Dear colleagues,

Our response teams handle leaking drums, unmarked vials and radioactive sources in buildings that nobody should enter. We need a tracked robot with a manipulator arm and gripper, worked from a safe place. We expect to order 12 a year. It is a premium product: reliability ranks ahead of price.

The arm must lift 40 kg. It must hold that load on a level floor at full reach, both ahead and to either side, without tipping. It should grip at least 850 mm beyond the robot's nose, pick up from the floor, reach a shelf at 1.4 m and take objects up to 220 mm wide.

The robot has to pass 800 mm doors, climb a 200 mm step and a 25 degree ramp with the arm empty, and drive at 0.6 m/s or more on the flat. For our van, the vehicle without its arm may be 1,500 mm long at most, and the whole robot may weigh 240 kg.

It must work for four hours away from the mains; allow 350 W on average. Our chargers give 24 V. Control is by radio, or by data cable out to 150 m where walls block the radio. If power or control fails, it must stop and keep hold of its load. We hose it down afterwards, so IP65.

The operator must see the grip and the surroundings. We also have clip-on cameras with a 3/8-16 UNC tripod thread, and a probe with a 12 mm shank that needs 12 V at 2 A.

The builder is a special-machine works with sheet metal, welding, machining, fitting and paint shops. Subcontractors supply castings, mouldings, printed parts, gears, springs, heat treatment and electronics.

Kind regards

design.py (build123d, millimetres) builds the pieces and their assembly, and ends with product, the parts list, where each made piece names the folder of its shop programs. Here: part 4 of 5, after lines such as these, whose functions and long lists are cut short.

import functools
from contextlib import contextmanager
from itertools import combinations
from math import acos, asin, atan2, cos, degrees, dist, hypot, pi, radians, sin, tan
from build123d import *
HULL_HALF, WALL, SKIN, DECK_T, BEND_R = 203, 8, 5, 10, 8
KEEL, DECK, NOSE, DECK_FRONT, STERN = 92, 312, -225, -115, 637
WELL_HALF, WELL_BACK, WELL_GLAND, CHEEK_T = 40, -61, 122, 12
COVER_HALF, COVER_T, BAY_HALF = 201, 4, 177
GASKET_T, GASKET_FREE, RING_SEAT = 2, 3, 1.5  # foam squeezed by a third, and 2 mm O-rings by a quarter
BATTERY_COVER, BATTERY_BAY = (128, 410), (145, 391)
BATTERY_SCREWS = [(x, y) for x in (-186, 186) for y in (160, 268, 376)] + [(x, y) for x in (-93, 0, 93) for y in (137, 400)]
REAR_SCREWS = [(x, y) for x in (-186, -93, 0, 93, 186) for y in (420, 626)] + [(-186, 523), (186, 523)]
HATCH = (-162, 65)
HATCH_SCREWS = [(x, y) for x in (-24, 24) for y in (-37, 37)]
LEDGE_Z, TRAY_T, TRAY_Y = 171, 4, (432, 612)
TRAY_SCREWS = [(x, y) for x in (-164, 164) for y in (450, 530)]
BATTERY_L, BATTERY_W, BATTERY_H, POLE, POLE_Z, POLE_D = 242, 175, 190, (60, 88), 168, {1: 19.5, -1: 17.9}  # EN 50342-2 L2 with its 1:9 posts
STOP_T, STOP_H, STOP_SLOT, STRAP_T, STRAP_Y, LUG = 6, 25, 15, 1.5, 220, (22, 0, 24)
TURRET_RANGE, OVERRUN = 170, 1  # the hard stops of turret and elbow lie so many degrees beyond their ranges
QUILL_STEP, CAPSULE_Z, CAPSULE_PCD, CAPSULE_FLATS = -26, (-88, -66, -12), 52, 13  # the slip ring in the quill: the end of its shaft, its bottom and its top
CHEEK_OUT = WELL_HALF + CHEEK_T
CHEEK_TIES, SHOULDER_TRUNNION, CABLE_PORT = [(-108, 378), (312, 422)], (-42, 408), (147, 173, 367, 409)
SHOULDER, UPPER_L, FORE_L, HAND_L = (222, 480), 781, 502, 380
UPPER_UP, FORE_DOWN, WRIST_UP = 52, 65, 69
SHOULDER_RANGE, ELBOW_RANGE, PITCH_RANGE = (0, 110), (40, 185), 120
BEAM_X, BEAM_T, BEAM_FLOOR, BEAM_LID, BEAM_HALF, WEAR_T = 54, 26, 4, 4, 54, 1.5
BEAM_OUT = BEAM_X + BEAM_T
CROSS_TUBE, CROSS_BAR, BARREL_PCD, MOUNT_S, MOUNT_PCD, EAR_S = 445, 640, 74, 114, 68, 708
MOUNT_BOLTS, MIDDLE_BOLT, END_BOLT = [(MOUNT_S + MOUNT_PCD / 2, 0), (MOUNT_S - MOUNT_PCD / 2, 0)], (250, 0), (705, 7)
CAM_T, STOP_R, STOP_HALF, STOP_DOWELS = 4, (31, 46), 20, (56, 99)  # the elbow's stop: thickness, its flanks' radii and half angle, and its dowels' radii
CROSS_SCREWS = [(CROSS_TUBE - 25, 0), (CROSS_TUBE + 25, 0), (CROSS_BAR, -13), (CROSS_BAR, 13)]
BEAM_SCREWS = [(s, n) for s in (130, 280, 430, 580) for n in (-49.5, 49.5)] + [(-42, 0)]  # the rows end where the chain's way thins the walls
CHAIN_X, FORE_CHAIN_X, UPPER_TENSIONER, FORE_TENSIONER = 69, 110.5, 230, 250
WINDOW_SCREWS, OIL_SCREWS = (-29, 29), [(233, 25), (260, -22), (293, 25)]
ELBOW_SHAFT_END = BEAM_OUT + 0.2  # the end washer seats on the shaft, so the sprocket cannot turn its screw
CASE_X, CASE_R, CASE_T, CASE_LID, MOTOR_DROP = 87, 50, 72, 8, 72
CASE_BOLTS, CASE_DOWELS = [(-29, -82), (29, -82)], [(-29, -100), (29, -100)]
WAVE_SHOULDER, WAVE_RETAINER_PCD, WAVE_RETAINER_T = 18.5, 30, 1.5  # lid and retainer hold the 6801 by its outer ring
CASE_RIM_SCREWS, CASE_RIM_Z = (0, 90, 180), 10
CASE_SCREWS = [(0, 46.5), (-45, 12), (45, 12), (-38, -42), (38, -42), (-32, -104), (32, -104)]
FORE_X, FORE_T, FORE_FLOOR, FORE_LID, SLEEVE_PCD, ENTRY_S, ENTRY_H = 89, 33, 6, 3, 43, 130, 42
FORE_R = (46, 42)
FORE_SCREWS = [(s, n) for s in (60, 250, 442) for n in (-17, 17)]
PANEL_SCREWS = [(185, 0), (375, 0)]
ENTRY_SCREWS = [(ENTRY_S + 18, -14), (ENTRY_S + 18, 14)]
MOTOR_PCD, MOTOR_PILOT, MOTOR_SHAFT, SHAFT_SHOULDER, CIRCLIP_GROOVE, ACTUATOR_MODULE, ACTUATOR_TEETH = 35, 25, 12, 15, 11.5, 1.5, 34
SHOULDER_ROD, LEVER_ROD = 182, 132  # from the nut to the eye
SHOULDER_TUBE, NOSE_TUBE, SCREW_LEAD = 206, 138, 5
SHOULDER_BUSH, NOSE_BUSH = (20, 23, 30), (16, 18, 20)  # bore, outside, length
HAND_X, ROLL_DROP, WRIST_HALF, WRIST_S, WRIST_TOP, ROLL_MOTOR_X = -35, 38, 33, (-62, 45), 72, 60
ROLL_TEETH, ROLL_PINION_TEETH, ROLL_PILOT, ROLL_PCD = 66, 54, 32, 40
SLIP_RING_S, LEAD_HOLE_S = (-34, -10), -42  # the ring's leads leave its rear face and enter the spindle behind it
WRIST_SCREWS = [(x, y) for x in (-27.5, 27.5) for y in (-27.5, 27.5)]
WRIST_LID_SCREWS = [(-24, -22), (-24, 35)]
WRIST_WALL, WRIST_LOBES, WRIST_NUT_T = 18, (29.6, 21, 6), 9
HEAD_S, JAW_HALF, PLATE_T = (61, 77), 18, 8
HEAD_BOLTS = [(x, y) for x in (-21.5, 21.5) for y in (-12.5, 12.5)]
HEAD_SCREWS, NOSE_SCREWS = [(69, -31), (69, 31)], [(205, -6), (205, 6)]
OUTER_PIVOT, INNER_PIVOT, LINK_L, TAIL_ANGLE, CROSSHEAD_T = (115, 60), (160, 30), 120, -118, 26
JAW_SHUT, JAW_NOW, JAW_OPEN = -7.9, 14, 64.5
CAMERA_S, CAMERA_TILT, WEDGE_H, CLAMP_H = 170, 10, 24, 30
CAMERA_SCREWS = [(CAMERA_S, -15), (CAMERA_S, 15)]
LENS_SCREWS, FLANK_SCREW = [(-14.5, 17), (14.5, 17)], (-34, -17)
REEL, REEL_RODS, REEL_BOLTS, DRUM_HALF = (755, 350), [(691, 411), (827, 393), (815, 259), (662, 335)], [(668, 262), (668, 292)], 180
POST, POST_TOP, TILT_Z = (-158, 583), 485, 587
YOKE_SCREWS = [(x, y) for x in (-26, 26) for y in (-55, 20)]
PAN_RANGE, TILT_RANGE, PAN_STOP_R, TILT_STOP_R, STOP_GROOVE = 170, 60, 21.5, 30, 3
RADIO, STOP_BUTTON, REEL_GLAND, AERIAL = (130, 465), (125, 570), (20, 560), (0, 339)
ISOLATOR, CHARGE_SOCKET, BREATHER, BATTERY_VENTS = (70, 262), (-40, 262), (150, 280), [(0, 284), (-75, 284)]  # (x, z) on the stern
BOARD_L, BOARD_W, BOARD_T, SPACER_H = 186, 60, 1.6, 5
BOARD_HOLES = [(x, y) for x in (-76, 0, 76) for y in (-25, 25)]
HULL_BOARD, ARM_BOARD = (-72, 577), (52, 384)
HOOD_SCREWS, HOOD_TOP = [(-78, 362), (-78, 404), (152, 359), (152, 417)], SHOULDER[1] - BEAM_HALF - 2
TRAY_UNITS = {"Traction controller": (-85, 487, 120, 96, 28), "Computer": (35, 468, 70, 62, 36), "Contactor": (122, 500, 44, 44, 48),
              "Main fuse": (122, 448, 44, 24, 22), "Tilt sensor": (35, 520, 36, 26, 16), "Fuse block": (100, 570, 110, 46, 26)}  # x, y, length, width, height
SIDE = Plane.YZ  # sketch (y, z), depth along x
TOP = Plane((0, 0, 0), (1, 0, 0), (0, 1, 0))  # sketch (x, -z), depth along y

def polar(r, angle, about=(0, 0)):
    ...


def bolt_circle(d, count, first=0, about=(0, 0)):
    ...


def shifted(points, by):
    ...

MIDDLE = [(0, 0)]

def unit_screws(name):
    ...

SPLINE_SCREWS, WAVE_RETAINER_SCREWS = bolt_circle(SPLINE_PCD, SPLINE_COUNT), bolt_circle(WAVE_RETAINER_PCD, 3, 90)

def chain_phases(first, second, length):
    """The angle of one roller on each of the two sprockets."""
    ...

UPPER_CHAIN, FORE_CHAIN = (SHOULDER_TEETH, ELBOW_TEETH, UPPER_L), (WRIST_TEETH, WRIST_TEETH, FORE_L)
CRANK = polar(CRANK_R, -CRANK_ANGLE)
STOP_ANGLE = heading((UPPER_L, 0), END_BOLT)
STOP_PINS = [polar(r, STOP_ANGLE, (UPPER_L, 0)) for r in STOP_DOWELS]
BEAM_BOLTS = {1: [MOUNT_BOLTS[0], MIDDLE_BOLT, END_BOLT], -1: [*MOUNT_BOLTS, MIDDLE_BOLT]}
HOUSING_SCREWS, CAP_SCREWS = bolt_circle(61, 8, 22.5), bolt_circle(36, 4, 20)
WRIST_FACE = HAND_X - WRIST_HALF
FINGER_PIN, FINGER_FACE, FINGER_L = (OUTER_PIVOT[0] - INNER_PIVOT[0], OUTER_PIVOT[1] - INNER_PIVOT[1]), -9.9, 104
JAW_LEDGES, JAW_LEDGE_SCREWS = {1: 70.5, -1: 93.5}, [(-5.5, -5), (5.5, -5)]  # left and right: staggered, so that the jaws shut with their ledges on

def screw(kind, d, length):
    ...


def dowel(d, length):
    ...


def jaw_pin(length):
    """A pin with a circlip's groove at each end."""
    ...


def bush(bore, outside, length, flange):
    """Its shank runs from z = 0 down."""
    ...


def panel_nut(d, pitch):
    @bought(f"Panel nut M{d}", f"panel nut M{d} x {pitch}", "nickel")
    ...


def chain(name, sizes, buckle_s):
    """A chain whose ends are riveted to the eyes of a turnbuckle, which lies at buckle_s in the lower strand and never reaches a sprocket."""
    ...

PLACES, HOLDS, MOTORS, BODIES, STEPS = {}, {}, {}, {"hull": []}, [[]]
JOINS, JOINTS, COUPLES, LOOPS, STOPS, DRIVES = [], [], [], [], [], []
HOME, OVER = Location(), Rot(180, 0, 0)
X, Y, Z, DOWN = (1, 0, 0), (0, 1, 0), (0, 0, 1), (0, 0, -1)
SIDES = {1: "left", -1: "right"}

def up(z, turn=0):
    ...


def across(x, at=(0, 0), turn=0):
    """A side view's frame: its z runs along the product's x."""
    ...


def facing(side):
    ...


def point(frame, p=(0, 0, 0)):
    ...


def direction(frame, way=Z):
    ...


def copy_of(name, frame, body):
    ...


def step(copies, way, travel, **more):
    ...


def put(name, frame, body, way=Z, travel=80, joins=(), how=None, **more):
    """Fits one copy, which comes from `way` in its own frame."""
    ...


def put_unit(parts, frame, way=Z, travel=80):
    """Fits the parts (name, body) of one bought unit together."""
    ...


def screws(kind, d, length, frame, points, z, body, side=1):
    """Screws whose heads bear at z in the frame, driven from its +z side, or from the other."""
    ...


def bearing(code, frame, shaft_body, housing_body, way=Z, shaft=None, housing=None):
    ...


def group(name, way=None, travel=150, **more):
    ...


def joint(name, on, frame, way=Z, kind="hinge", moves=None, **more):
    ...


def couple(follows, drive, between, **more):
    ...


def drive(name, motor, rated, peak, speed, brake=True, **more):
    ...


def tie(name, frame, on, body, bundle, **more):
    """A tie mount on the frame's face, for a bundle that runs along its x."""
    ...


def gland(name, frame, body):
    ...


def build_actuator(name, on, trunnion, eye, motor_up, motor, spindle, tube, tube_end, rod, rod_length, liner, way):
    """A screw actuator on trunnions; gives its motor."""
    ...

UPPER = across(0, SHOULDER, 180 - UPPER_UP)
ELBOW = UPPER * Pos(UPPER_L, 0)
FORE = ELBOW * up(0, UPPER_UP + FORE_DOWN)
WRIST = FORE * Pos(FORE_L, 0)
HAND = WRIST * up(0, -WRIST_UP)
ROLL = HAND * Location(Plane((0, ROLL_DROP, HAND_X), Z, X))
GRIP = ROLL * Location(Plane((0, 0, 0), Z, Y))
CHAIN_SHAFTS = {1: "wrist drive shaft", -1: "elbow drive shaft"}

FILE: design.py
def build_upper_arm(cheeks):
    eye = point(UPPER, CRANK)
    motor = build_actuator("shoulder", "turret", SHOULDER_TRUNNION, eye[1:], 1, "Shoulder motor", "Ball screw", "Shoulder tube", SHOULDER_TUBE, "Shoulder rod", SHOULDER_ROD, SHOULDER_BUSH, Z)
    arm, shafts, rings = "upper arm", {}, {}
    for side, cheek in zip(SIDES, cheeks):
        put("Trunnion pin", across(0, SHOULDER_TRUNNION) * facing(side), "turret", Z, 60)
        rings[side], _ = bearing("6004", UPPER * facing(side) * up(WELL_HALF), CHAIN_SHAFTS[side], "turret", housing=cheek)
    for side in (-1, 1):
        with group(f"{SIDES[side]} beam", (side, 0, 0)):
            case = put(f"{SIDES[side].title()} beam", UPPER * up(side * BEAM_X), arm)
            put(bush(20, 23, BEAM_FLOOR, 1.8), UPPER * up(side * BEAM_X) * facing(-side), arm, Z, 40, [case], "press")
            put("Wear plate", UPPER * up(side * (BEAM_X - WEAR_T / 2) - WEAR_T / 2), arm, (0, 0, -side), 20, [case], "glue")
            put("Cheek ring", UPPER * up(side * (CHEEK_OUT + BEAM_X) / 2), arm, (0, 0, -side), 20)
            if side > 0:
                tie("beam", UPPER * Pos(175, -16, BEAM_X) * OVER, case, arm, 6)
        if side < 0:
            with group("elbow barrel", X):
                barrel = put("Elbow barrel", ELBOW, arm)
                journals = [bearing("3907", ELBOW * up(z), "forearm", arm, way, housing=barrel)[0] for z, way in ((-55, DOWN), (30, Z))]
            tube = put("Cross tube", UPPER * Pos(CROSS_TUBE, 0), arm)
            put("Tube grommet", UPPER * Pos(CROSS_TUBE, 0) * Rot(0, 90, 0), arm, Z, 20, [tube], "press")
            tie("bar", UPPER * Pos(CROSS_BAR, 22) * Location(TOP), put("Cross bar", UPPER * Pos(CROSS_BAR, 0), arm), arm, 6)
        screws("Countersunk", 4, 12, ELBOW, bolt_circle(BARREL_PCD, 6), side * (BEAM_X + BEAM_FLOOR), arm, side)
        shafts[side] = put("Shoulder shaft", UPPER * up(0, chain_phases(*UPPER_CHAIN)[0]) * facing(side), CHAIN_SHAFTS[side], Z, 80, [rings[side]], "press")
    for side in SIDES:
        put("Pin sleeve", UPPER * Pos(*CRANK) * facing(side), arm, (0, -side, 0))
    put("Shoulder pin", UPPER * Pos(*CRANK), arm, Z, 180)
    wheels = {-1: put("Elbow sleeve", FORE, "forearm", DOWN, 160, journals, "press")}
    put("Lock nut", FORE * up(45), "forearm")
    for frame in (FORE * up(55), FORE * up(-FORE_X - FORE_FLOOR) * OVER):
        put(bush(20, 23, 20, 1.8), frame, "forearm", Z, 60, [wheels[-1]], "press")

    def close_beam(side):
        belt = put(chain("Upper chain", UPPER_CHAIN, UPPER_TENSIONER), UPPER * up(side * CHAIN_X) * facing(-side), arm, in_place="opened")
        outside = side * (BEAM_OUT + BEAM_LID)
        with group(f"{SIDES[side]} beam cover", (side, 0, 0)):
            cover = put("Beam cover" if side > 0 else "Right beam cover", UPPER * up(outside - BEAM_LID * (side > 0)), arm)
            put(bush(25, 28, BEAM_LID, 2.8), UPPER * up(outside) * facing(side), arm, Z, 40, [cover], "press")
            put("Case ring", UPPER * up((outside + side * CASE_X) / 2), arm, (0, 0, side), 20)
            if side < 0:
                put("Elbow seal", ELBOW * up(outside), arm, DOWN, 20, [cover], "press")
        screws("Button", 4, 12, UPPER, BEAM_SCREWS, outside, arm, side)
        screws("Button", 3, 4, UPPER, OIL_SCREWS, outside, arm, side)
        screws("Button", 6, 40, UPPER, CROSS_SCREWS, outside, arm, side)
        window = UPPER * Location(Plane((UPPER_TENSIONER, -side * BEAM_HALF, side * (BEAM_X + BEAM_T / 2)), X, (0, -side, 0)))
        put("Tensioner cover", window, arm, Z, 20)
        screws("Button", 4, 20, window, [(s, 0) for s in WINDOW_SCREWS], 12, arm)
        if side > 0:
            screws("Button", 8, 25, UPPER, BEAM_BOLTS[side], outside, arm)
            put("Camera mount", ELBOW * up(outside), arm, Z, 60, [cover], "press")
        else:
            put("Side camera mount", UPPER * Pos(MOUNT_S, 0, outside) * OVER, arm)
            screws("Button", 8, 35, UPPER, MOUNT_BOLTS, outside - 6, arm, side)
            screws("Button", 8, 25, UPPER, [MIDDLE_BOLT], outside, arm, side)
            for p in STOP_PINS:
                put(dowel(10, 24), UPPER * Pos(*p, outside - CAM_T), arm, DOWN, 30, ["Right beam-1"], "press")
            put("Elbow stop", ELBOW * up(outside, STOP_ANGLE) * OVER, arm)
            screws("Countersunk", 5, 20, UPPER, [END_BOLT], outside - CAM_T, arm, side)
        joint(CHAIN_SHAFTS[side], arm, UPPER * up(side * CHAIN_X))
        couple(CHAIN_SHAFTS[side], "elbow shaft" if side > 0 else "elbow", [shafts[side], wheels[side]], belt=belt)

    joint("shoulder", "turret", UPPER, DOWN, moves=arm, range=[angle - UPPER_UP for angle in SHOULDER_RANGE])
    close_beam(-1)
    build_forearm()
    inner = FORE * up(0, chain_phases(*FORE_CHAIN)[0])
    wheels[1] = put("Elbow sprocket", inner, "elbow shaft")
    put("End washer", inner * up(ELBOW_SHAFT_END), "elbow shaft")
    screws("Button", 8, 16, inner, MIDDLE, ELBOW_SHAFT_END + 3, "elbow shaft")
    close_beam(1)
    LOOPS.append({"between": ["shoulder rod", arm], "at": eye, "axis": X})
    # 0.175 Nm x 100 at 70% on the screw give 14 kN, 75 to 88 from the axis up to 60 degrees. 40 kg ask for a push of 11 kN level, and a pull of 14 kN at 110 degrees.
    drive("shoulder", motor, 900, 1000, 3.8)
    # The wrist's chains take the hand's moment past the elbow, whose drive is left with 245 Nm at full load and 35 Nm of friction.
    drive("elbow", build_gear_case(-1, shafts[-1]), 290, 430, 10, **{"with": "shoulder"})
    drive("wrist", build_gear_case(1, shafts[1]), 200, 250, 15, **{"with": "elbow"})  # its motor turns with the shoulder too


def build_gear_case(side, shaft):
    output, wave, rotor = CHAIN_SHAFTS[side], CHAIN_SHAFTS[side].replace("drive shaft", "reducer"), CHAIN_SHAFTS[side].replace("drive shaft", "motor")
    frame = across(side * CASE_X, SHOULDER) * Rot(0, 90 - 90 * side, 0)
    low = frame * Pos(0, -MOTOR_DROP)
    for p in CASE_DOWELS:
        put(dowel(8, 60), frame * Pos(*p, WELL_HALF - CASE_X), "turret", Z, 20, [f"{SIDES[side].title()} cheek-1"], "press")
    put("Gear case foot", frame * up(CHEEK_OUT - CASE_X), "turret")
    with group(f"{SIDES[side]} gear case", (side, 0, 0), 180):
        case = put("Gear case", frame, "turret")
        bearing("6005", frame * up(2), output, "turret", Z, shaft, case)
        motor = put_unit([(rotor.capitalize(), "turret"), (f"{rotor.capitalize()} shaft", rotor)], low * up(48), DOWN, 120)
        PLACES[f"{rotor.capitalize()} shaft"][-1] = low * up(48, 180 / 64)
        screws("Cap", 4, 12, low, bolt_circle(MOTOR_PCD, 4, 45), 52, "turret")
    screws("Cap", 8, 90, frame, CASE_BOLTS, 44, "turret")
    cup = copy_of("Flexspline", UPPER * up(side * CASE_X, chain_phases(*UPPER_CHAIN)[0]) * facing(side), output)
    generator = copy_of("Wave generator", frame, wave)
    step([cup, generator, copy_of("Circular spline", frame, "turret")], direction(frame), 80)
    JOINS.append([cup, shaft, "press"])
    screws("Cap", 4, 16, frame, SPLINE_SCREWS, 50, "turret")
    wheel = put("Reducer gear", frame * up(58), wave, Z, 40)
    pinion = put("Motor gear", low * up(58, 180 / 64), rotor, Z, 40)
    for axis, body in ((frame, wave), (low, rotor)):
        put("Circlip 12", axis * up(68), body, Z, 20)
    with group(f"{SIDES[side]} gear case lid", (side, 0, 0), 60):
        lid = put("Gear case lid", frame * up(CASE_T), "turret")
        steady, _ = bearing("6801", frame * up(CASE_T), wave, "turret", DOWN, housing=lid)
        put("Wave bearing retainer", frame * up(CASE_T), "turret", DOWN, 20)
        screws("Button", 3, 6, frame, WAVE_RETAINER_SCREWS, CASE_T - WAVE_RETAINER_T, "turret", -1)
    JOINS.append([steady, generator, "glue"])  # the ring slides on with the lid; medium-strength retaining compound keeps it from creeping
    screws("Button", 3, 16, frame, CASE_SCREWS, CASE_T + CASE_LID, "turret")
    screws("Set", 4, 4, frame, MIDDLE, CASE_T + CASE_LID + 1.5, "turret")
    for angle in CASE_RIM_SCREWS:
        screws("Button", 3, 8, frame * up(CASE_RIM_Z, angle) * Location(SIDE), MIDDLE, CASE_R, "turret")
    put("Shaft plug", low * up(CASE_T + CASE_LID), "turret", Z, 30, [lid], "snap")
    joint(wave, "turret", frame * up(60))
    joint(rotor, "turret", low * up(48))
    couple(wave, output, [generator, cup], ratio=-160 * side, unit=True)
    couple(rotor, wave, [pinion, wheel], ratio=-80 / 64)
    return motor


def build_forearm():
    fore, face = "forearm", FORE * up(-FORE_X)
    for p in bolt_circle(SLEEVE_PCD, 6, 30):
        put(dowel(6, 20), face * Pos(*p, -FORE_FLOOR), fore, DOWN, 20, ["Elbow sleeve-1"], "press")
    cam = put("Elbow cam", face, fore, DOWN)
    with group(fore, (-1, 0, 0)):
        case = put("Forearm", face, fore)
        for name, s in (("forearm top", 205), ("forearm end", 405)):
            tie(name, face * Pos(s, 0, -FORE_FLOOR) * OVER, case, fore, 5)
        put("Forearm bumper", face * up(0, degrees(asin((FORE_R[0] - FORE_R[1]) / FORE_L))) * Pos(70, -FORE_R[0], -FORE_T / 2) * Rot(90, 0, 0), fore, Z, 20, [case], "glue")
        put("Forearm panel", face, fore)
        screws("Button", 4, 12, face, PANEL_SCREWS, 6, fore)
        put("Cable entry", face, fore)
        gland("elbow gland", face * Pos(ENTRY_S - 22, 0, ENTRY_H) * Rot(0, -90, 0), fore)
        screws("Button", 4, 12, face, ENTRY_SCREWS, -FORE_FLOOR, fore, -1)
        housing = put("Wrist bearing housing", WRIST * up(-FORE_X), fore)
        screws("Button", 4, 16, WRIST, HOUSING_SCREWS, 10 - FORE_X, fore)
        tapers = [WRIST * up(2 - FORE_X) * OVER, WRIST * up(8 - FORE_X)]
        for place in tapers:
            put("Bearing 32906 outer", place, fore, joins=[housing], how="press")
        put("Wrist seal", WRIST * up(WRIST_FACE), fore, Z, 20, [housing], "press")
    screws("Button", 8, 20, face, bolt_circle(SLEEVE_PCD, 6), -FORE_FLOOR, fore, -1)
    first = put("Elbow shaft", FORE * up(0, chain_phases(*FORE_CHAIN)[0]), "elbow shaft", DOWN, 220)
    with group("wrist shaft", (-1, 0, 0), 100):
        second = put("Wrist shaft", HAND, "wrist")
        put("Bearing 32906 inner", tapers[0], "wrist", DOWN, 80, [second], "press")
    put("Bearing 32906 inner", tapers[1], "wrist", Z, 80, [second], "press")  # the anvil stands on the shaft's sprocket
    belt = put(chain("Forearm chain", FORE_CHAIN, FORE_TENSIONER), FORE * up(-FORE_CHAIN_X), fore, in_place="opened")
    put("Wrist shim", WRIST * up(WRIST_FACE - 1), "wrist", Z, 40)
    included = 180 - UPPER_UP - FORE_DOWN
    joint("elbow", "upper arm", ELBOW, DOWN, moves=fore, range=[angle - included for angle in ELBOW_RANGE])
    STOPS.extend({"joint": "elbow", "at": angle - included + way * OVERRUN, "between": [cam, "Elbow stop-1"]} for angle, way in zip(ELBOW_RANGE, (-1, 1)))
    joint("wrist", fore, WRIST * up(-FORE_X), DOWN, range=[-PITCH_RANGE - WRIST_UP, PITCH_RANGE - WRIST_UP])
    joint("elbow shaft", fore, FORE)
    couple("elbow shaft", "wrist", [first, second], belt=belt)


def build_wrist():
    back, front = WRIST_S
    side = ROLL * Pos(ROLL_MOTOR_X, 0)
    with group("wrist", X):
        body = put("Wrist body", ROLL, "wrist")
        rear, _ = bearing("6809", ROLL * up(back), "hand", "wrist", DOWN, housing=body)
        with group("roll spindle", direction(ROLL)):
            spindle = put("Roll spindle", ROLL, "hand", joins=[rear], how="press")
            put("Spindle grommet", ROLL * up(LEAD_HOLE_S) * Location(TOP), "hand", Z, 20, [spindle], "press")
            bearing("6809", ROLL * up(front - 7), "hand", "wrist", DOWN, spindle, body)
            put("Slip ring", ROLL, "hand", DOWN, 80, [spindle], "glue")
        put("Brush block", ROLL, "wrist", Y, 80, [body], "glue")
        tie("wrist", ROLL * Location(Plane((0, 55, 26), Y, DOWN)), body, "wrist", 5)
        put("Tool socket", ROLL * Pos(0, 55, -45) * OVER, "wrist")
        with group("roll drive", direction(ROLL, DOWN)):
            put("Roll plate", ROLL * up(back - 6), "wrist")
            motor = put_unit([("Roll motor", "wrist"), ("Roll motor shaft", "roll motor")], side * up(back) * OVER, DOWN)
            PLACES["Roll motor shaft"][-1] = side * up(back, 180 / ROLL_PINION_TEETH) * OVER
            screws("Countersunk", 5, 16, side, bolt_circle(ROLL_PCD, 4, 45), back - 6, "wrist", -1)
        wheel = put("Roll gear", ROLL * up(back - 19), "hand", DOWN)
        screws("Cap", 5, 25, ROLL, bolt_circle(30, 3), back - 19, "hand", -1)
        pinion = put("Roll pinion", side * up(back - 19, 180 / ROLL_PINION_TEETH), "roll motor", DOWN, 40)
        put("Circlip 12", side * up(back - 20), "roll motor", DOWN, 10)
        put("Roll gear cover", ROLL * up(back - 6), "wrist", DOWN)
        screws("Cap", 4, 35, ROLL, WRIST_SCREWS, back - 27, "wrist", -1)
        build_gripper()
    put("Wrist nut", WRIST * up(WRIST_FACE + WRIST_WALL), "wrist", path=[[10, 0, 0], direction(ROLL, (0, 60, 0))])
    joint("roll", "wrist", ROLL, moves="hand")
    joint("roll motor", "wrist", side * up(back))
    couple("roll motor", "roll", [pinion, wheel], ratio=-ROLL_TEETH / ROLL_PINION_TEETH)
    drive("roll", motor, 30, 40, 30)  # 0.085 Nm x 488 x 66/54 at 60% turn 40 kg that lie up to 75 off its axis


CAMERA = GRIP * Pos(CAMERA_S, 0, JAW_HALF + 0.5 + PLATE_T + WEDGE_H) * Rot(0, CAMERA_TILT, 0)


def put_jaw_pin(length, frame, body, mates):
    put(jaw_pin(length), frame, body, Z, length + 13, mates, "press")
    for face in (HOME, OVER):
        put("Circlip 8", frame * face * up(length / 2 - 1.9), body, Z, 10)


def build_gripper():
    hand, inner, outer = "hand", JAW_HALF + 0.5, JAW_HALF + 0.5 + PLATE_T
    s = OUTER_PIVOT[0] + (OUTER_PIVOT[1] - CROSSHEAD_T) * tan(radians(JAW_NOW + TAIL_ANGLE + 90))
    put("Spindle ring", ROLL * up(HEAD_S[0] - RING_SEAT / 2), hand, Z, 20)
    with group("grip drive", direction(ROLL)):
        put("Gripper head", GRIP, hand)
        motor = put_unit([("Grip motor", hand), ("Grip screw", "grip screw")], ROLL * up(HEAD_S[0]), DOWN, 160)
        screws("Cap", 3, 16, ROLL, bolt_circle(26, 4, 45), HEAD_S[1] - 5, hand)
    screws("Cap", 5, 16, ROLL, HEAD_BOLTS, HEAD_S[1] - 6, hand)
    with group("crosshead", direction(ROLL)):
        block = put("Crosshead", GRIP * Pos(s, 0), "crosshead")
        nut = put("Grip nut", ROLL * up(s), "crosshead", Z, 40, [block], "press")
        put("Crosshead nut", ROLL * up(s - 8) * OVER, "crosshead", Z, 20)
        for side, label in SIDES.items():
            eye = GRIP * facing(side) * Pos(s, CROSSHEAD_T) * up(0, JAW_NOW + TAIL_ANGLE)
            put("Slide block", eye, f"{label} slide block", (-1, 0, 0), 30)
            put("Crosshead pin", eye, "crosshead", Z, 50, [block], "press")
    with group("gripper nose", direction(ROLL)):
        nose = put("Gripper nose", GRIP, hand)
        put(bush(8, 10, 10, 1.9), ROLL * up(188) * OVER, hand, Z, 30, [nose], "press")
    with group("gripper bottom", direction(GRIP, DOWN)):
        bottom = put("Gripper plate", GRIP * up(-outer), hand)
        put("Tool clamp", GRIP * up(-outer), hand, DOWN)
        screws("Cap", 3, 25, GRIP, CAMERA_SCREWS, -outer - 18, hand, -1)
        put("Thumb screw", GRIP * Pos(152, 0, -outer - CLAMP_H) * OVER, hand)
    for side, label in SIDES.items():
        frame, finger = GRIP * facing(side), f"{label} finger"
        links = [frame * Pos(*pivot) * up(0, JAW_NOW) for pivot in (OUTER_PIVOT, INNER_PIVOT)]
        tip = frame * Pos(*polar(LINK_L, JAW_NOW, INNER_PIVOT))
        with group(finger, direction(links[0] * up(0, TAIL_ANGLE), (-1, 0, 0))):
            jaw = put("Finger", tip, finger)
            put("Jaw pad", tip * Pos(0, FINGER_FACE) * Rot(90, 0, 0), finger, Z, 30, [jaw], "glue")
            below = tip * Pos(JAW_LEDGES[side], 0, -side * JAW_HALF) * Rot(0, 90 + 90 * side, 0)
            put("Jaw ledge", below, finger, Z, 30)
            screws("Button", 4, 12, below, JAW_LEDGE_SCREWS, 4, finger)
            for kind, place in zip(("inner", "outer"), links[::-1]):
                link = put(f"{kind.title()} link", place, f"{label} {kind} link", (-1, 0, 0))
                put_jaw_pin(40, place * Pos(LINK_L, 0), f"{label} {kind} link", [link])
        joint("jaws" if side > 0 else "right outer link", hand, links[0], moves=f"{label} outer link", **({"range": [JAW_SHUT - JAW_NOW, JAW_OPEN - JAW_NOW]} if side > 0 else {}))
        joint(f"{label} inner link", hand, links[1])
        joint(finger, f"{label} outer link", links[0] * Pos(LINK_L, 0))
        LOOPS.append({"between": [finger, f"{label} inner link"], "at": point(tip), "axis": direction(GRIP)})
        joint(f"{label} slide block", f"{label} outer link", eye := PLACES["Slide block"][side < 0], X, "slide")
        LOOPS.append({"between": [f"{label} slide block", "crosshead"], "at": point(eye), "axis": direction(GRIP)})
    top = put("Gripper plate", GRIP * up(inner), hand)
    for side in SIDES:
        screws("Button", 6, 16, GRIP, HEAD_SCREWS, side * outer, hand, side)
        screws("Button", 5, 16, GRIP, NOSE_SCREWS, side * outer, hand, side)
        for along, t in (OUTER_PIVOT, INNER_PIVOT):
            put_jaw_pin(57, GRIP * Pos(along, side * t), hand, [top, bottom])
    put("Camera wedge", GRIP * Pos(CAMERA_S, 0, outer), hand)
    housing = put("Camera housing", CAMERA, hand)
    screws("Cap", 3, 50, GRIP, CAMERA_SCREWS, outer + WEDGE_H + 20, hand)
    screws("Button", 3, 4, CAMERA * Location(SIDE), LENS_SCREWS, 45, hand)
    for side in SIDES:
        screws("Button", 3, 4, CAMERA * Location(TOP), [FLANK_SCREW], side * 20, hand, side)
    put("Gripper camera", CAMERA * Pos(45, 0, 17) * Rot(0, 90, 0), hand, Z, 50, [housing], "glue")
    joint("crosshead", hand, ROLL * up(s), kind="slide")
    joint("grip screw", hand, ROLL * up(HEAD_S[0]))
    couple("grip screw", "crosshead", [motor[1], nut], ratio=-180, unit=True)
    drive("jaws", motor, 165, 190, 3)  # 4.9 kN on both tails, 34 from their pivots: 750 N and more at each jaw


def build_reel():
    axis = across(0, REEL)
    with group("reel", Y):
        left = put("Reel cheek", across(HULL_HALF), "hull")
        rings = [bearing("6804", axis * up(HULL_HALF), "reel", "hull", housing=left)[0]]
        tie("reel cheek", across(HULL_HALF, (678, 371), -15) * OVER, left, "hull", 5.6)
        put("Reel slip ring stator", axis, "hull", DOWN, 40, [left], "glue")
        with group("drum", (-1, 0, 0)):
            core = put("Reel core", axis, "reel")
            flanges = [put("Reel flange", axis * facing(side), "reel", Z, 40, [core], "glue") for side in SIDES]
            put("Tether", axis, "reel", joins=[core], how="linked", in_place="wound")
            put("Reel slip ring rotor", axis, "reel", Z, 60, flanges[:1], "glue")
            drag = put("Reel drag", axis * OVER, "reel", Z, 60, flanges[1:], "glue")
        for p in REEL_RODS:
            put("Reel rod", across(0, p), "hull", DOWN)
        right = put("Reel cheek", across(-HULL_HALF - WALL), "hull", DOWN)
        rings.append(bearing("6804", axis * OVER * up(HULL_HALF), "reel", "hull", housing=right)[0])
        JOINS.extend([ring, flange, "press"] for ring, flange in zip(rings, flanges))
        for side in SIDES:
            screws("Button", 8, 20, across(0), REEL_RODS, side * (HULL_HALF + WALL), "hull", side)
        cap = axis * Rot(0, 180, 0) * up(HULL_HALF + WALL)
        put("Reel cap", cap, "hull")
        screws("Button", 6, 14, cap, bolt_circle(84, 3, 180), 6, "hull")
        screws("Button", 8, 10, cap, MIDDLE, 12, "hull")
        screws("Button", 6, 10, axis, MIDDLE, HULL_HALF + WALL, "reel")
    for side in SIDES:
        screws("Button", 8, 16, across(0), REEL_BOLTS, side * (HULL_HALF + WALL), "hull", side)
    joint("reel", "hull", axis, holds_by=[drag, right])


TRAY_TOP, COVER_TOP = LEDGE_Z + TRAY_T, DECK + GASKET_T + COVER_T
YOKE = across(POST[0], (POST[1], TILT_Z)) * Rot(0, 180, 0)
DRUM = across(POST[0] + 17, (POST[1], TILT_Z))


def back_nut(frame, wall, d, pitch):
    """Draws a panel part on to its sealing washer, from behind the wall."""
    put(panel_nut(d, pitch), frame * up(-wall) * OVER, "hull", Z, 35)


def lay_gasket(name, frame, points, body="hull", **more):
    put(name, frame, body, **more)
    step([copy_of("Gasket stop", frame * Pos(*p), body) for p in points], direction(frame), 10)


def fit_board(frame, body):
    step([copy_of("Board spacer", frame * Pos(*p), body) for p in BOARD_HOLES], direction(frame), 20)
    put("Drive board", frame * up(SPACER_H), body, Z, 30)
    screws("Button", 3, 12, frame, BOARD_HOLES, SPACER_H + BOARD_T, body)


def build_electrics():
    with group("tray", Z, 200):
        put("Tray", up(LEDGE_Z), "hull")
        for name, (x, y, *_) in TRAY_UNITS.items():
            put(name, Pos(x, y, TRAY_TOP), "hull")
            screws("Button", 4, 8, HOME, unit_screws(name), TRAY_TOP + 3, "hull")
        fit_board(Pos(*HULL_BOARD, TRAY_TOP), "hull")
    screws("Button", 4, 8, HOME, TRAY_SCREWS, TRAY_TOP, "hull")
    for name, (x, z), d in (("Breather", BREATHER, 12), *[("Battery vent", p, 12) for p in BATTERY_VENTS], ("Isolator", ISOLATOR, 24), ("Charge socket", CHARGE_SOCKET, 24)):
        put(name, place := Location(Plane((x, STERN, z), X, Y)), "hull", Z, 50)
        back_nut(place, SKIN, d, 1.5)
    fit_board(across(CHEEK_OUT, ARM_BOARD, 180), "turret")


def build_post():
    post = put("Camera post", Pos(*POST, COVER_TOP), "hull")
    screws("Button", 5, 10, HOME, bolt_circle(54, 3, 0, POST), COVER_TOP - COVER_T, "hull", -1)
    pan = put_unit([("Camera motor", "hull"), ("Camera motor shaft", "pan")], Pos(*POST, POST_TOP))
    put("Camera seal", Pos(*POST, POST_TOP), "pan", Z, 20, pan[1:], "press")
    with group("camera yoke", Z, 40):
        yoke = put("Camera yoke", YOKE, "pan", Y, 40, pan[1:], "press")
        pins = [put(dowel(3, 10), place, "pan", Z, 15, [yoke], "press") for place in (Pos(POST[0], POST[1] - PAN_STOP_R, POST_TOP + 7.5) * OVER, DRUM * Pos(0, -TILT_STOP_R, -7.5))]
    tie("yoke", YOKE * Pos(0, -45, -10) * up(0, 90), yoke, "pan", 3.4)
    tilt = put_unit([("Camera motor", "pan"), ("Camera motor shaft", "tilt")], DRUM * up(-1))
    put("Camera seal", DRUM * up(-1), "tilt", Z, 20, tilt[1:], "press")
    drum = put("Camera drum", DRUM, "tilt", Z, 40, tilt[1:], "press")
    put("Rear camera", DRUM * Pos(-43, 0, 23) * Rot(0, -90, 0), "tilt", Z, 40, [drum], "glue")
    JOINS.extend([[pan[0], post, "press"], [tilt[0], yoke, "press"]])
    joint("pan", "hull", Pos(*POST, POST_TOP), range=[-PAN_RANGE, PAN_RANGE])
    joint("tilt", "pan", DRUM, range=[-TILT_RANGE, TILT_RANGE])
    for name, limit, between in (("pan", PAN_RANGE, [pins[0], post]), ("tilt", TILT_RANGE, [drum, pins[1]])):
        STOPS.extend({"joint": name, "at": way * (limit + 0.6), "between": between} for way in (-1, 1))
    drive("pan", pan, 1, 2, 40, False)
    drive("tilt", tilt, 1, 2, 40, False)


def close_covers():
    below_turret = {p: [[0, 0, 17], [-250 - p[0], 0, 0], [0, 0, 300]] for p in BATTERY_SCREWS if p[1] < BATTERY_BAY[0]}
    in_the_open = [p for p in BATTERY_SCREWS if p not in below_turret]
    lay_gasket("Rear gasket", up(DECK), REAR_SCREWS)
    with group("rear cover", Z):
        tie("post", Pos(POST[0] + 48, POST[1], DECK + GASKET_T) * OVER, put("Rear cover", up(DECK + GASKET_T), "hull"), "hull", 4.8)
        for p in (RADIO, POST):
            put("Port ring", Pos(*p, COVER_TOP + RING_SEAT / 2), "hull", Z, 20)
        put("Radio", Pos(*RADIO, COVER_TOP), "hull")
        screws("Button", 5, 10, HOME, shifted([(-36, 0), (36, 0)], RADIO), COVER_TOP - COVER_T, "hull", -1)
        put("Stop button", Pos(*STOP_BUTTON, COVER_TOP), "hull")
        gland("deck gland", Pos(*REEL_GLAND, COVER_TOP), "hull")
        back_nut(Pos(*STOP_BUTTON, COVER_TOP), COVER_T, 22, 1)
        back_nut(Pos(*REEL_GLAND, COVER_TOP), COVER_T, 12, 1.5)
        build_post()
    screws("Button", 5, 12, HOME, REAR_SCREWS, COVER_TOP, "hull")
    lay_gasket("Battery gasket", up(DECK), in_the_open, path=[[0, 0, 24], [600, 0, 0]])
    for p, path in below_turret.items():
        put("Gasket stop", Pos(*p, DECK), "hull", path=path)
    with group("battery cover", path=[[0, 0, 23], [600, 0, 0]]):
        put("Battery cover", up(DECK + GASKET_T), "hull")
        put("Aerial", Pos(*AERIAL, COVER_TOP), "hull", Z, 30)
        back_nut(Pos(*AERIAL, COVER_TOP), COVER_T, 10, 1)
    screws("Button", 5, 12, HOME, in_the_open, COVER_TOP, "hull")
    for p, path in below_turret.items():
        put(screw("Button", 5, 12), Pos(*p, COVER_TOP), "hull", path=path)
    lay_gasket("Hatch gasket", Pos(*HATCH, DECK), HATCH_SCREWS)
    put("Hatch", Pos(*HATCH, DECK + GASKET_T), "hull")
    screws("Button", 5, 12, Pos(*HATCH), HATCH_SCREWS, COVER_TOP, "hull")
    put("Yoke lid", YOKE * up(22), "pan")
    screws("Button", 3, 8, YOKE, YOKE_SCREWS, 24, "pan")
    put("Drum lid", DRUM * up(40), "tilt")
    screws("Button", 3, 8, DRUM, bolt_circle(76, 3), 42, "tilt")
    screws("Button", 3, 4, DRUM, MIDDLE, 42, "tilt")
    lay_gasket("Hood gasket", across(CHEEK_OUT), HOOD_SCREWS, "turret")
    put("Board hood", across(CHEEK_OUT), "turret")
    screws("Cap", 3, 30, across(CHEEK_OUT), HOOD_SCREWS, 22, "turret")
    outside = -FORE_X - FORE_T - FORE_LID
    cover = put("Forearm cover", FORE * up(outside), "forearm", DOWN)
    screws("Button", 3, 10, FORE, FORE_SCREWS, outside, "forearm", -1)
    for name, frame in (("Elbow cap", FORE), ("Wrist cap", WRIST)):
        put(name, frame * up(outside) * OVER, "forearm", Z, 40, [cover], "press")
    screws("Button", 8, 10, FORE, MIDDLE, outside - 5, "forearm", -1)
    screws("Button", 3, 8, PLACES["Elbow cap"][0], CAP_SCREWS, 5, "forearm")
    put("Wrist lid", ROLL * Location(TOP) * up(WRIST_TOP), "wrist", Z, 30)
    screws("Button", 4, 10, ROLL * Location(TOP), WRIST_LID_SCREWS, WRIST_TOP + 3, "wrist")


HULL_READY = "Panel nut M24-2"


def end(copy, by, at, out, row=X, **more):
    """A terminal or socket, placed in its copy's own frame."""
    name, number = copy.rsplit("-", 1)
    frame = PLACES[name][int(number) - 1]
    return {"on": copy, "by": by, "at": point(frame, at), "out": direction(frame, out), "row": direction(frame, row), **more}


def on_top(unit, x, y, by="ferrule", **more):
    return end(f"{unit}-1", by, (x, y, TRAY_UNITS[unit][4]), Z, keyed="label", **more)


def plug(board, ref, **more):
    return {"board": f"Drive board-{board}", "ref": ref, "keyed": "label", **more}


def pole(clamp, out):
    return end(clamp, "ring M8", LUG, out, Z)


def wires(a, b, *rows):
    """rows: net, pin at a, size and colour, amps; the pins at b count from 1."""
    return [[net, f"{a}.{pin}", f"{b}.{k}", size, amps] for k, (net, pin, size, amps) in enumerate(rows, 1)]


def cable(kind, d, a, b, *rows, first=1):
    return {"kind": kind, "d": d, "from": a, "to": b, "cores": [[net, str(pin), str(k), colour, amps] for k, (net, pin, colour, amps) in enumerate(rows, first)]}


def data_cable(a, b, *nets, first=1):
    return cable("4x0.14 screened twisted-pair robot cable", 4, a, b, *[(net, k, colour, 0.1) for k, (net, colour) in enumerate(zip(nets, ("white", "brown", "green", "yellow")), 1)], first=first)


def braked(channel, amps):
    return (f"M{channel}A", 3, "AWG18 silicone red", amps), (f"M{channel}B", 7, "AWG18 silicone black", amps), ("RUN", 2, "AWG22 silicone violet", 0.3), (f"BRAKE{channel}", 6, "AWG22 silicone blue", 0.3)


def encoder_cable(a, b, first=1):
    return cable("4x0.08 screened twisted-pair robot cable", 3, a, b, *SERVO_CORES, first=first)


def harness(name, after, ends, runs, wires=(), cables=(), **breakouts):
    runs = [{"via": run[:-1], "cover": run[-1]} if run[-1] in COVERS else {"via": run} for run in runs]
    holds = {stop: HOLDS[stop] for run in runs for stop in run["via"] if isinstance(stop, str) and stop in HOLDS}
    return {"name": name, "after": after, "ends": ends, "holds": {**holds, **breakouts}, "runs": runs, "wires": list(wires), "cables": list(cables)}


def lead(name, a, b, way, *rows, cables=(), after=HULL_READY):
    return harness(name, after, {"a": a, "b": b}, [["a", *way, "b"] + ["sleeve"] * (len(rows) > 2)], wires("a", "b", *rows), cables)


COVERS = ("sleeve", "grey sleeve", "white sleeve", "braid", "ties")
BUS, ENCODER, SIGNAL = ("CANH", "CANL", "VIDEO", "GND"), ("+5V", "GND", "SD+", "SD-"), "Micro-Fit 2x2"
BOARD_SUPPLY = [("+24V", 1, "AWG16 silicone red", 7), ("+24V", 2, "AWG16 silicone red", 7), ("LOGIC", 3, "AWG22 silicone orange", 0.6),
                ("GND", 4, "AWG16 silicone black", 7), ("GND", 5, "AWG16 silicone black", 7), ("RUN", 6, "AWG22 silicone violet", 0.9)]
SERVO_CORES = [("CANH", 1, "yellow", 0.1), ("CANL", 5, "green", 0.1), ("+12V", 4, "pink", 0.1), ("GND", 8, "grey", 0.1)]

def hull_wiring():
    heavy = lambda net, colour="red": (net, 1, f"25 mm2 silicone {colour}", 70)
    pair = lambda net, size, amps: [(net, 1, f"{size} silicone red", amps), ("GND", 2, f"{size} silicone black", amps)]
    isolator = lambda x: end("Isolator-1", "ferrule", (x, 0, -30), DOWN)
    found = [
        lead("Battery link", pole("Minus clamp-1", (0, -1, 0)), pole("Plus clamp-2", Y), [290, (0, 170, 295)], heavy("MID")),
        lead("Battery plus", pole("Plus clamp-1", X), on_top("Main fuse", 13, 0), [135, (140, 438, 275)], heavy("BAT")),
        lead("Battery minus", pole("Minus clamp-2", X), on_top("Fuse block", 12, -14), [400, (-125, 440, 285), (0, 480, 292), (90, 530, 285)], heavy("GND", "black")),
        lead("Isolator feed", on_top("Main fuse", -13, 0), isolator(-6), [205, (95, 475, 255), (70, 540, 262)], heavy("FUSED")),
        lead("Contactor feed", isolator(6), on_top("Contactor", -12, -10), [145, (85, 555, 262), (105, 510, 262)], heavy("LOGIC")),
        lead("Drive bus", on_top("Contactor", 12, -10), on_top("Fuse block", 46, -14), [130, (142, 525, 262)], heavy("+24V")),
        lead("Logic bus", on_top("Contactor", -12, 4), on_top("Fuse block", 29, -14), [110, (120, 532, 252)], heavy("LOGIC")),
        lead("Charger", end("Charge socket-1", "solder", (0, 0, -22), DOWN, pitch=6), on_top("Fuse block", -8, 14, pitch=6), [175, (-10, 590, 250), (60, 586, 244)], *pair("LOGIC", "2.5 mm2", 15)),
        lead("Left track supply", on_top("Fuse block", -45, -14, pitch=8), on_top("Traction controller", 40, 20, pitch=8), [170, (5, 532, 255)], *pair("+24V", "10 mm2", 20)),
        lead("Right track supply", on_top("Fuse block", -45, 0, pitch=8), on_top("Traction controller", 10, 36, pitch=8), [205, (-10, 550, 262)], *pair("+24V", "10 mm2", 20)),
        lead("Track stop", on_top("Fuse block", -25, 0), on_top("Traction controller", 50, 40), [150, (20, 548, 235)], ("RUN", 1, "AWG22 silicone violet", 0.1)),
        lead("Computer supply", on_top("Fuse block", -30, -14, pitch=4), on_top("Computer", 26, 22, "Micro-Fit 2x1"), [100, (66, 524, 240)], *pair("LOGIC", "AWG20", 3.5)),
        lead("Hull board supply", on_top("Fuse block", -38, 14, pitch=4), plug(1, "J1"), [110, (25, 580, 235)], *BOARD_SUPPLY),
        lead("Hull board bus", plug(1, "J6"), on_top("Computer", -26, 22, SIGNAL), [185, (8, 533, 275)], cables=[data_cable("a", "b", *BUS)]),
        lead("Track bus", on_top("Computer", -26, 0, SIGNAL), on_top("Traction controller", 20, 0, SIGNAL), [130, (-28, 478, 255)], cables=[data_cable("a", "b", "CANH", "CANL", "ENABLE", "GND")]),
        lead("Tilt sensor", on_top("Computer", -9, 22, SIGNAL), on_top("Tilt sensor", 0, 6, SIGNAL), [80, (30, 508, 238)],
             ("CANH", 1, "AWG24 silicone yellow", 0.1), ("CANL", 2, "AWG24 silicone green", 0.1), ("LOGIC", 3, "AWG20 silicone red", 0.1), ("GND", 4, "AWG20 silicone black", 0.1)),
        lead("Lever motor", plug(1, "J3", fitted_in_place=True), end(MOTORS["lever"], "lead", (0, -20, -76), (0, -1, 0)),
             [285, (-90, 555, 250), (-180, 480, 222), "lever rear", 277, "lever front", 325, (-150, 40, 190), (-40, -5, 130), "well gland", 215, (0, -140, 118)],
             cables=[cable("8x0.25 twisted-pair robot cable", 6, "a", "b", ("M2A", 3, "brown 0.75 mm2", 3), ("M2B", 7, "blue 0.75 mm2", 3), ("RUN", 2, "violet", 0.3), ("BRAKE2", 6, "white", 0.3), *SERVO_CORES)]),
        lead("Headlamp", end("Headlamp-1", "lead", (27, 0, 11), X, Y), end("Lamp elbow-1", "lead", (-9, 0, 9), (-1, 0, 0), Y), [72],
             cables=[cable("2x0.5 cable", 5, "a", "b", ("LAMP", 1, "red", 0.3), ("GND", 2, "black", 0.3))]),
        harness("Turret motor", HULL_READY,
                {"board": plug(1, "J2"), "computer": on_top("Computer", -26, -22, "Micro-Fit 2x1"), "lamp": end("Lamp elbow-1", "lead", (0, 0, -8), DOWN),
                 "motor": end(MOTORS["turret"], "lead", (0, 37, -95), Y), "encoder": end(MOTORS["turret"], "lead", (0, 22, -146), Y)},
                [["board", 290, (-80, 540, 262), (-180, 465, 255), "turret rear", "ties"], ["computer", 250, (-40, 445, 255), (-150, 450, 250), "turret rear"], ["turret rear", 277, "turret front", "ties"],
                 ["turret front", 225, (-150, 68, 205), "motor", "ties"], ["turret front", 275, (-140, 60, 160), "encoder"], ["turret front", 345, (-160, 0, 245), (-75, -110, 250), "lamp"]],
                wires("board", "motor", *braked(1, 6.3)) + wires("computer", "lamp", *pair("LAMP", "AWG22", 0.3)), [encoder_cable("board", "encoder")])]
    for side, hand in SIDES.items():
        motor, x = MOTORS[f"{hand} sprocket"], TRAY_UNITS["Traction controller"][0]
        found += [lead(f"{hand.title()} track motor", on_top("Traction controller", side * 40, -38, pitch=7), end(motor, "lead", (-22, 0, -227), (-1, 0, 0), Y),
                       [320 + side * 5, (x + side * 40, 425, 232), (x + side * 40, 405, 185), (x / 2 + side * 45, 450, 135)],
                       *[(phase, k, f"6 mm2 silicone {colour}", 29) for k, (phase, colour) in enumerate(zip("UVW", ("brown", "black", "grey")), 1)],
                       cables=[cable("2x0.5 cable", 5, "a", "b", ("B+", 4, "orange", 0.5), ("B-", 5, "blue", 0.5), first=4)]),
                  lead(f"{hand.title()} track encoder", on_top("Traction controller", side * 12, -34, SIGNAL), end(motor, "lead", (-22, 0, -241), (-1, 0, 0), Z),
                       [350, (x + side * 12, 428, 238), (x + side * 12, 403, 185), (x / 2 + side * 25, 460, 120)], cables=[data_cable("a", "b", *ENCODER)])]
    for k, (side, (x, z)) in enumerate(zip(SIDES, BATTERY_VENTS), 1):
        found.append(lead(f"Battery vent {k}", end(f"Battery-{k}", "fitting", (-45, side * BATTERY_L / 2, 180), (0, side, 0)), end(f"Battery vent-{k}", "fitting", (0, 0, -14), DOWN),
                          [250, (x, 540, z)], cables=[{"kind": "PU hose 6x4", "d": 6, "from": "a", "to": "b"}]))
    return found


def head_wires(plug_end, first, second, camera, size, amps):
    """From a plug with the pins of a board's J5 to two small motors and a camera's supply."""
    return (wires(plug_end, first, ("M4A", 4, f"{size} red", amps), ("M4B", 9, f"{size} black", amps)) + wires(plug_end, second, ("M5A", 1, f"{size} brown", amps), ("M5B", 6, f"{size} blue", amps))
            + wires(plug_end, camera, ("+12V", 2, "AWG24 PTFE orange", 0.25), ("GND", 7, "AWG24 PTFE grey", 0.25)))


def video(a, b, pins=("3", "4"), first=("3", "8")):
    return {"kind": "75 ohm high-flex micro coax", "d": 1.2, "from": a, "to": b, "cores": [["VIDEO", first[0], pins[0], "white", 0.02], ["GND", first[1], pins[1], "grey", 0.02]]}


def cover_wiring():
    """Each lead to the rear cover has a plug, and slack to lift the cover by 200 and reach it."""
    stop = lambda net, a, b: [net, a, b, "AWG22 silicone violet", 1.8]
    return [
        harness("Stop circuit", HULL_READY, {"computer": on_top("Computer", 9, 22, "Micro-Fit 2x1"), "coil": on_top("Contactor", 8, 15, pitch=5), "button": end("Stop button-1", "Micro-Fit 2x1", (0, 0, -28), DOWN, keyed="label"),
                                             "fuses": on_top("Fuse block", 20, 14, pitch=5)},
                [["computer", 85, (80, 505, 245), "fork"], ["fork", 42, (127, 514, 250), "coil"], ["fork", 150, (128, 517, 252), (140, 560, 240), (122, 584, 235), "fuses"],
                 ["fork", 290, (140, 512, 262), (175, 540, 255), (178, 600, 240), (150, 612, 235), (127, 580, 250), "button"]],
                [stop("WATCHDOG", "computer.1", "button.1"), stop("RUN", "button.2", "fuses.1"), stop("RUN", "fuses.2", "coil.1"), stop("GND", "coil.2", "computer.2")], fork={"at": (108, 513, 250), "along": X}),
        lead("Radio", on_top("Computer", 26, -22, SIGNAL), end("Radio-1", SIGNAL, (6, 0, 0), DOWN), [340, (55, 450, 270), (50, 510, 285), (110, 530, 280), (140, 490, 262)],
             ("LOGIC", 1, "AWG20 silicone red", 0.7), ("GND", 2, "AWG20 silicone black", 0.7),
             cables=[cable("2x0.14 screened twisted-pair robot cable", 3.5, "a", "b", ("DATA+", 3, "green", 0.1), ("DATA-", 4, "yellow", 0.1), first=3)]),
        lead("Aerial", end("Radio-1", "SMA", (-7, 0, 0), DOWN, after="Radio-1"), end("Aerial-1", "lead", (0, 5, -9), Y), [380, (100, 490, 280), (20, 510, 300), (-50, 470, 300), (-10, 420, 297)], cables=[{"kind": "RG178 coax", "d": 1.8, "from": "a", "to": "b"}], after="@rear cover"),
        lead("Reel", on_top("Computer", 26, 0, "Micro-Fit 2x1", fitted_in_place=True), end("Reel slip ring stator-1", "lead", (*polar(30, 165), HULL_HALF - 7), (*polar(1, 165), 0), Z),
             [340, (50, 470, 265), (-30, 480, 275), (-50, 540, 270), (10, 560, 262), "deck gland", 255, (60, 575, 362), (175, 625, 372), "reel cheek", 50], cables=[cable("2x0.25 screened twisted-pair cable", 5.6, "a", "b", ("LINE+", 1, "white", 0.1), ("LINE-", 2, "brown", 0.1))], after="@reel"),
        lead("Tether end", end("Tether-1", "lead", (48, 0, DRUM_HALF), Z, Y), end("Reel slip ring rotor-1", "solder", (30, 0, DRUM_HALF + 9), X, Y, pitch=2), [22],
             ("LINE+", 1, "AWG26 PTFE white", 0.1), ("LINE-", 2, "AWG26 PTFE brown", 0.1), after="Reel slip ring rotor-1"),
        harness("Camera post", "Rear camera-1",
                {"board": plug(1, "J5", after="Rear gasket-1"), "pan": end(MOTORS["pan"], "lead", (9, 0, -18), DOWN, Y), "tilt": end(MOTORS["tilt"], "solder", (9, -9, -18), DOWN, pitch=2),
                 "camera": end("Rear camera-1", "solder", (0, 0, -26), DOWN, pitch=2)},
                [["board", 340, (-95, 570, 230), (-140, 520, 265), (-90, 490, 275), (-55, 545, 295), (-70, 583, 302), "post", "sleeve"], ["post", 198, (POST[0] + 20, POST[1], 305), (POST[0] + 8, POST[1], 330), (POST[0] + 9, POST[1], 400), "pan"], ["post", 280, (*POST, 330), (*POST, POST_TOP), "yoke"], ["yoke", 55, point(YOKE, (-6, -25, 14)), "tilt"],
                 ["yoke", 115, point(YOKE, (0, -12, 15)), point(DRUM), point(DRUM, (-4, 0, 19)), "camera"]],
                head_wires("board", "pan", "tilt", "camera", "AWG24 silicone", 0.25) + [["VIDEO", "board.3", "camera.3", "AWG24 silicone yellow", 0.02]])]


def arm_wiring():
    y, last = sum(CABLE_PORT[:2]) / 2, "Drive board-2"
    port = lambda z, lane: [(92, 100, lane), (82, y - 20, (z + lane) / 2), (WELL_HALF + 6, y, z)]
    servo, arm = dict(cables=[encoder_cable("a", "b", 5)], after=last), head_wires("link", "roll", "grip", "camera", "AWG22 PTFE", 1.7)
    tool = wires("link", "tool", ("TOOL", 5, "AWG22 PTFE white", 2), ("GND", 10, "AWG22 PTFE green", 2))
    link = lambda way: {"by": "push-pull 10", "body": "forearm", "at": point(FORE, (305, 0, -FORE_X - 14)), "out": direction(FORE, (way, 0, 0)), "row": direction(FORE, Y)}
    spindle = lambda y, z: point(ROLL, (0, y, z))
    coil = [point(ROLL, (*polar(13, 30 - 60 * k), -45 + k)) for k in range(10)]  # the grip motor is plugged in outside the spindle, and its lead coils up behind it
    return [
        harness("Turret feed", HULL_READY, {"fuses": on_top("Fuse block", -10, -14, pitch=4), "computer": on_top("Computer", 9, -22, SIGNAL), "ring": end("Turret slip ring shaft-1", "lead", (0, 0, CAPSULE_Z[0]), DOWN)},
                [["fuses", 228, (130, 545, 240), (180, 480, 235), "arm rear", "ties"], ["computer", 205, (90, 460, 245), (165, 455, 235), "arm rear"],
                 ["arm rear", 277, "arm front", 385, (160, 30, 200), (70, -15, 150), (5, -4, 200), "ring", "braid"]],
                wires("fuses", "ring", *BOARD_SUPPLY), [data_cable("computer", "ring", *BUS, first=7)]),
        harness("Turret riser", last, {"ring": end("Turret slip ring-1", "lead", (0, 0, CAPSULE_Z[2]), Z), "supply": plug(2, "J1"), "bus": plug(2, "J6")},
                [["ring", 20, "quill", 105, "turret", "braid"], ["turret", 295, *port(375, 360)[::-1], (96, 30, 362), "supply", "ties"], ["turret", 335, *port(381, 366)[::-1], (97, 20, 370), "bus"]],
                wires("ring", "supply", *BOARD_SUPPLY), [data_cable("bus", "ring", *BUS, first=7)]),
        lead("Shoulder motor", plug(2, "J2"), end(MOTORS["shoulder"], "lead", (-8, 0, -147), DOWN), [265, *port(402, 404), "actuator", 155, (32, 74, 474), (28, 62, 524)], *braked(1, 6), **servo),
        lead("Elbow motor", plug(2, "J3"), end(MOTORS["elbow"], "lead", (18, 0, -114), X, Y), [255, *port(394, 395), (5, y + 4, 400)], *braked(2, 5), **servo),
        lead("Wrist motor", plug(2, "J4"), end(MOTORS["wrist"], "lead", (-18, 0, -114), (-1, 0, 0), Y), [220, *port(387, 375)], *braked(3, 5), **servo),
        harness("Arm", last, {"board": plug(2, "J5"), "link": {**link(-1), "mates": "Wrist.link", "fitted_in_place": True}},
                [["board", 275, *port(398, 386)[1:], (22, 185, 430), (28, 215, 470), "shoulder", 180, "beam", 490, point(UPPER, (CROSS_TUBE - 35, 0)), point(UPPER, (CROSS_TUBE + 50, 0)), "bar",
                  410, point(ELBOW, (-50, -35)), point(ELBOW, polar(52, -30)), point(FORE, (25, -48, -30)), "elbow gland", "grey sleeve"],
                 ["elbow gland", 140, point(FORE, (ENTRY_S, 0, -FORE_X)), "forearm top", 70, "link", "grey sleeve"]],
                [[net, pin.replace("link", "board"), pin, size.replace("PTFE", "silicone"), amps] for net, pin, _, size, amps in arm]
                + [[net, pin.replace("link", "board"), pin, size, amps] for net, pin, _, size, amps in tool], [video("board", "link", ("3", "8"))]),
        harness("Wrist", last, {"link": {**link(1), "mates": "Arm.link"}, "roll": end(MOTORS["roll"], "solder", (0, -20.5, -84), (0, -1, 0), Z, pitch=3),
                                "grip": end("Brush block-1", "solder", (-7, 36, -24), Y, pitch=3), "camera": end("Brush block-1", "solder", (6, 36, -24), Y, pitch=3),
                                "tool": end("Tool socket-1", "solder", (0, 0, -6), DOWN, pitch=3)},
                [["link", 70, "forearm end", 245, point(WRIST, (-40, 0, -117)), point(WRIST, (-12, 0, -133)), point(WRIST, (0, 0, -108)), point(WRIST, (0, 0, -42)), "wrist", "grey sleeve"],
                 ["wrist", 85, point(ROLL, (18, 50, 12)), "roll"], ["wrist", 58, "grip"], ["wrist", 58, "camera"], ["wrist", 68, "tool"]],
                arm + tool, [video("link", "camera")]),
        harness("Hand", "Slip ring-1", {"ring": end("Slip ring-1", "lead", (0, 25, SLIP_RING_S[0]), DOWN), "motor": end(MOTORS["jaws"], "JST XH 2", (0, 0, -84), DOWN),
                                             "camera": end("Gripper camera-1", "solder", (0, 0, -26), DOWN, pitch=2)},
                [["ring", 13, "bush"], ["bush", 155, *coil, "motor"], ["bush", 122, spindle(13, -35), spindle(17.4, -15), spindle(17.4, 48), spindle(30, 55), "spindle"], ["spindle", 186, point(CAMERA, (-50, 0, 17)), "camera", "white sleeve"]],
                wires("ring", "motor", ("M5A", 1, "AWG24 PTFE brown", 1.7), ("M5B", 2, "AWG24 PTFE blue", 1.7))
                + wires("ring", "camera", ("+12V", 3, "AWG28 PTFE orange", 0.25), ("GND", 4, "AWG28 PTFE grey", 0.25), ("VIDEO", 5, "AWG28 PTFE yellow", 0.02)),
                bush={"by": "glue", "on": "Spindle grommet-1", "at": spindle(19.5, LEAD_HOLE_S), "along": direction(ROLL, Y)},
                spindle={"by": "glue", "on": "Roll spindle-1", "at": spindle(31, 55), "along": direction(ROLL, Y)})]


# Rails: BAT, 24 V from two 12.8 V 72 Ah batteries in series, passes the 80 A main fuse and the isolator on 25 mm2 and becomes LOGIC (5 A: computer,
#   radio, tilt sensor and headlamp, on AWG22 or more; 3 A: each board's converters; 15 A: charging socket). The contactor makes +24V of it for the drives: 30 A each
#   track, 20 A each drive board; the computer keeps their lasting sum under 70 A. Each board makes 3.3 V (1 A) for itself and 12 V (1 A) for its
#   encoders and its camera, which take 0.55 A. TOOL, 12 V 2 A for the tool socket, has a switch, a converter, a 2.5 A fuse and wires of its own, from
#   +24V. The tracks' encoders take 5 V from the traction controller.
# Stop: the computer's watchdog relay feeds RUN through the stop button (Stop circuit). RUN alone holds the contactor in and, behind a 3 A fuse, feeds
#   the brakes and enables the large bridges and the traction controller. No motor can feed it back, so without it drives and tool are dead and all brakes close.
# Traction controller: both brushless track motors (29 A a phase and 20 A of supply at 80 Nm; 58 A a phase for 10 s at most), their brakes and encoders
#   (Left and Right track supply, track motor, track encoder).
# Drive board-1: J2 turret motor (6.3 A) and J3 lever motor (3 A), each with brake and encoder (Turret motor, which also takes the headlamp's wires
#   forward; Lever motor); J5 pan, tilt and rear camera (Camera post). Drive board-2, fed through the slip ring in the quill (Turret feed, Turret riser):
#   J2 shoulder (6 A), J3 elbow and J4 wrist (5 A), each with brake and encoder in its own lead; J5 roll and grip (1.7 A), gripper camera and tool socket
#   (Arm, Wrist behind the plug in the forearm, and Hand behind the wrist's slip ring).
# Channels: those on J2 to J4 are held to their drive's peak and have 8 A fuses, on 0.75 mm2 or more. Those on J5 limit themselves to 2.1 A and have
#   2.5 A fuses, on AWG24 or more and rings of 3 A.
def harnesses():
    return hull_wiring() + cover_wiring() + arm_wiring()
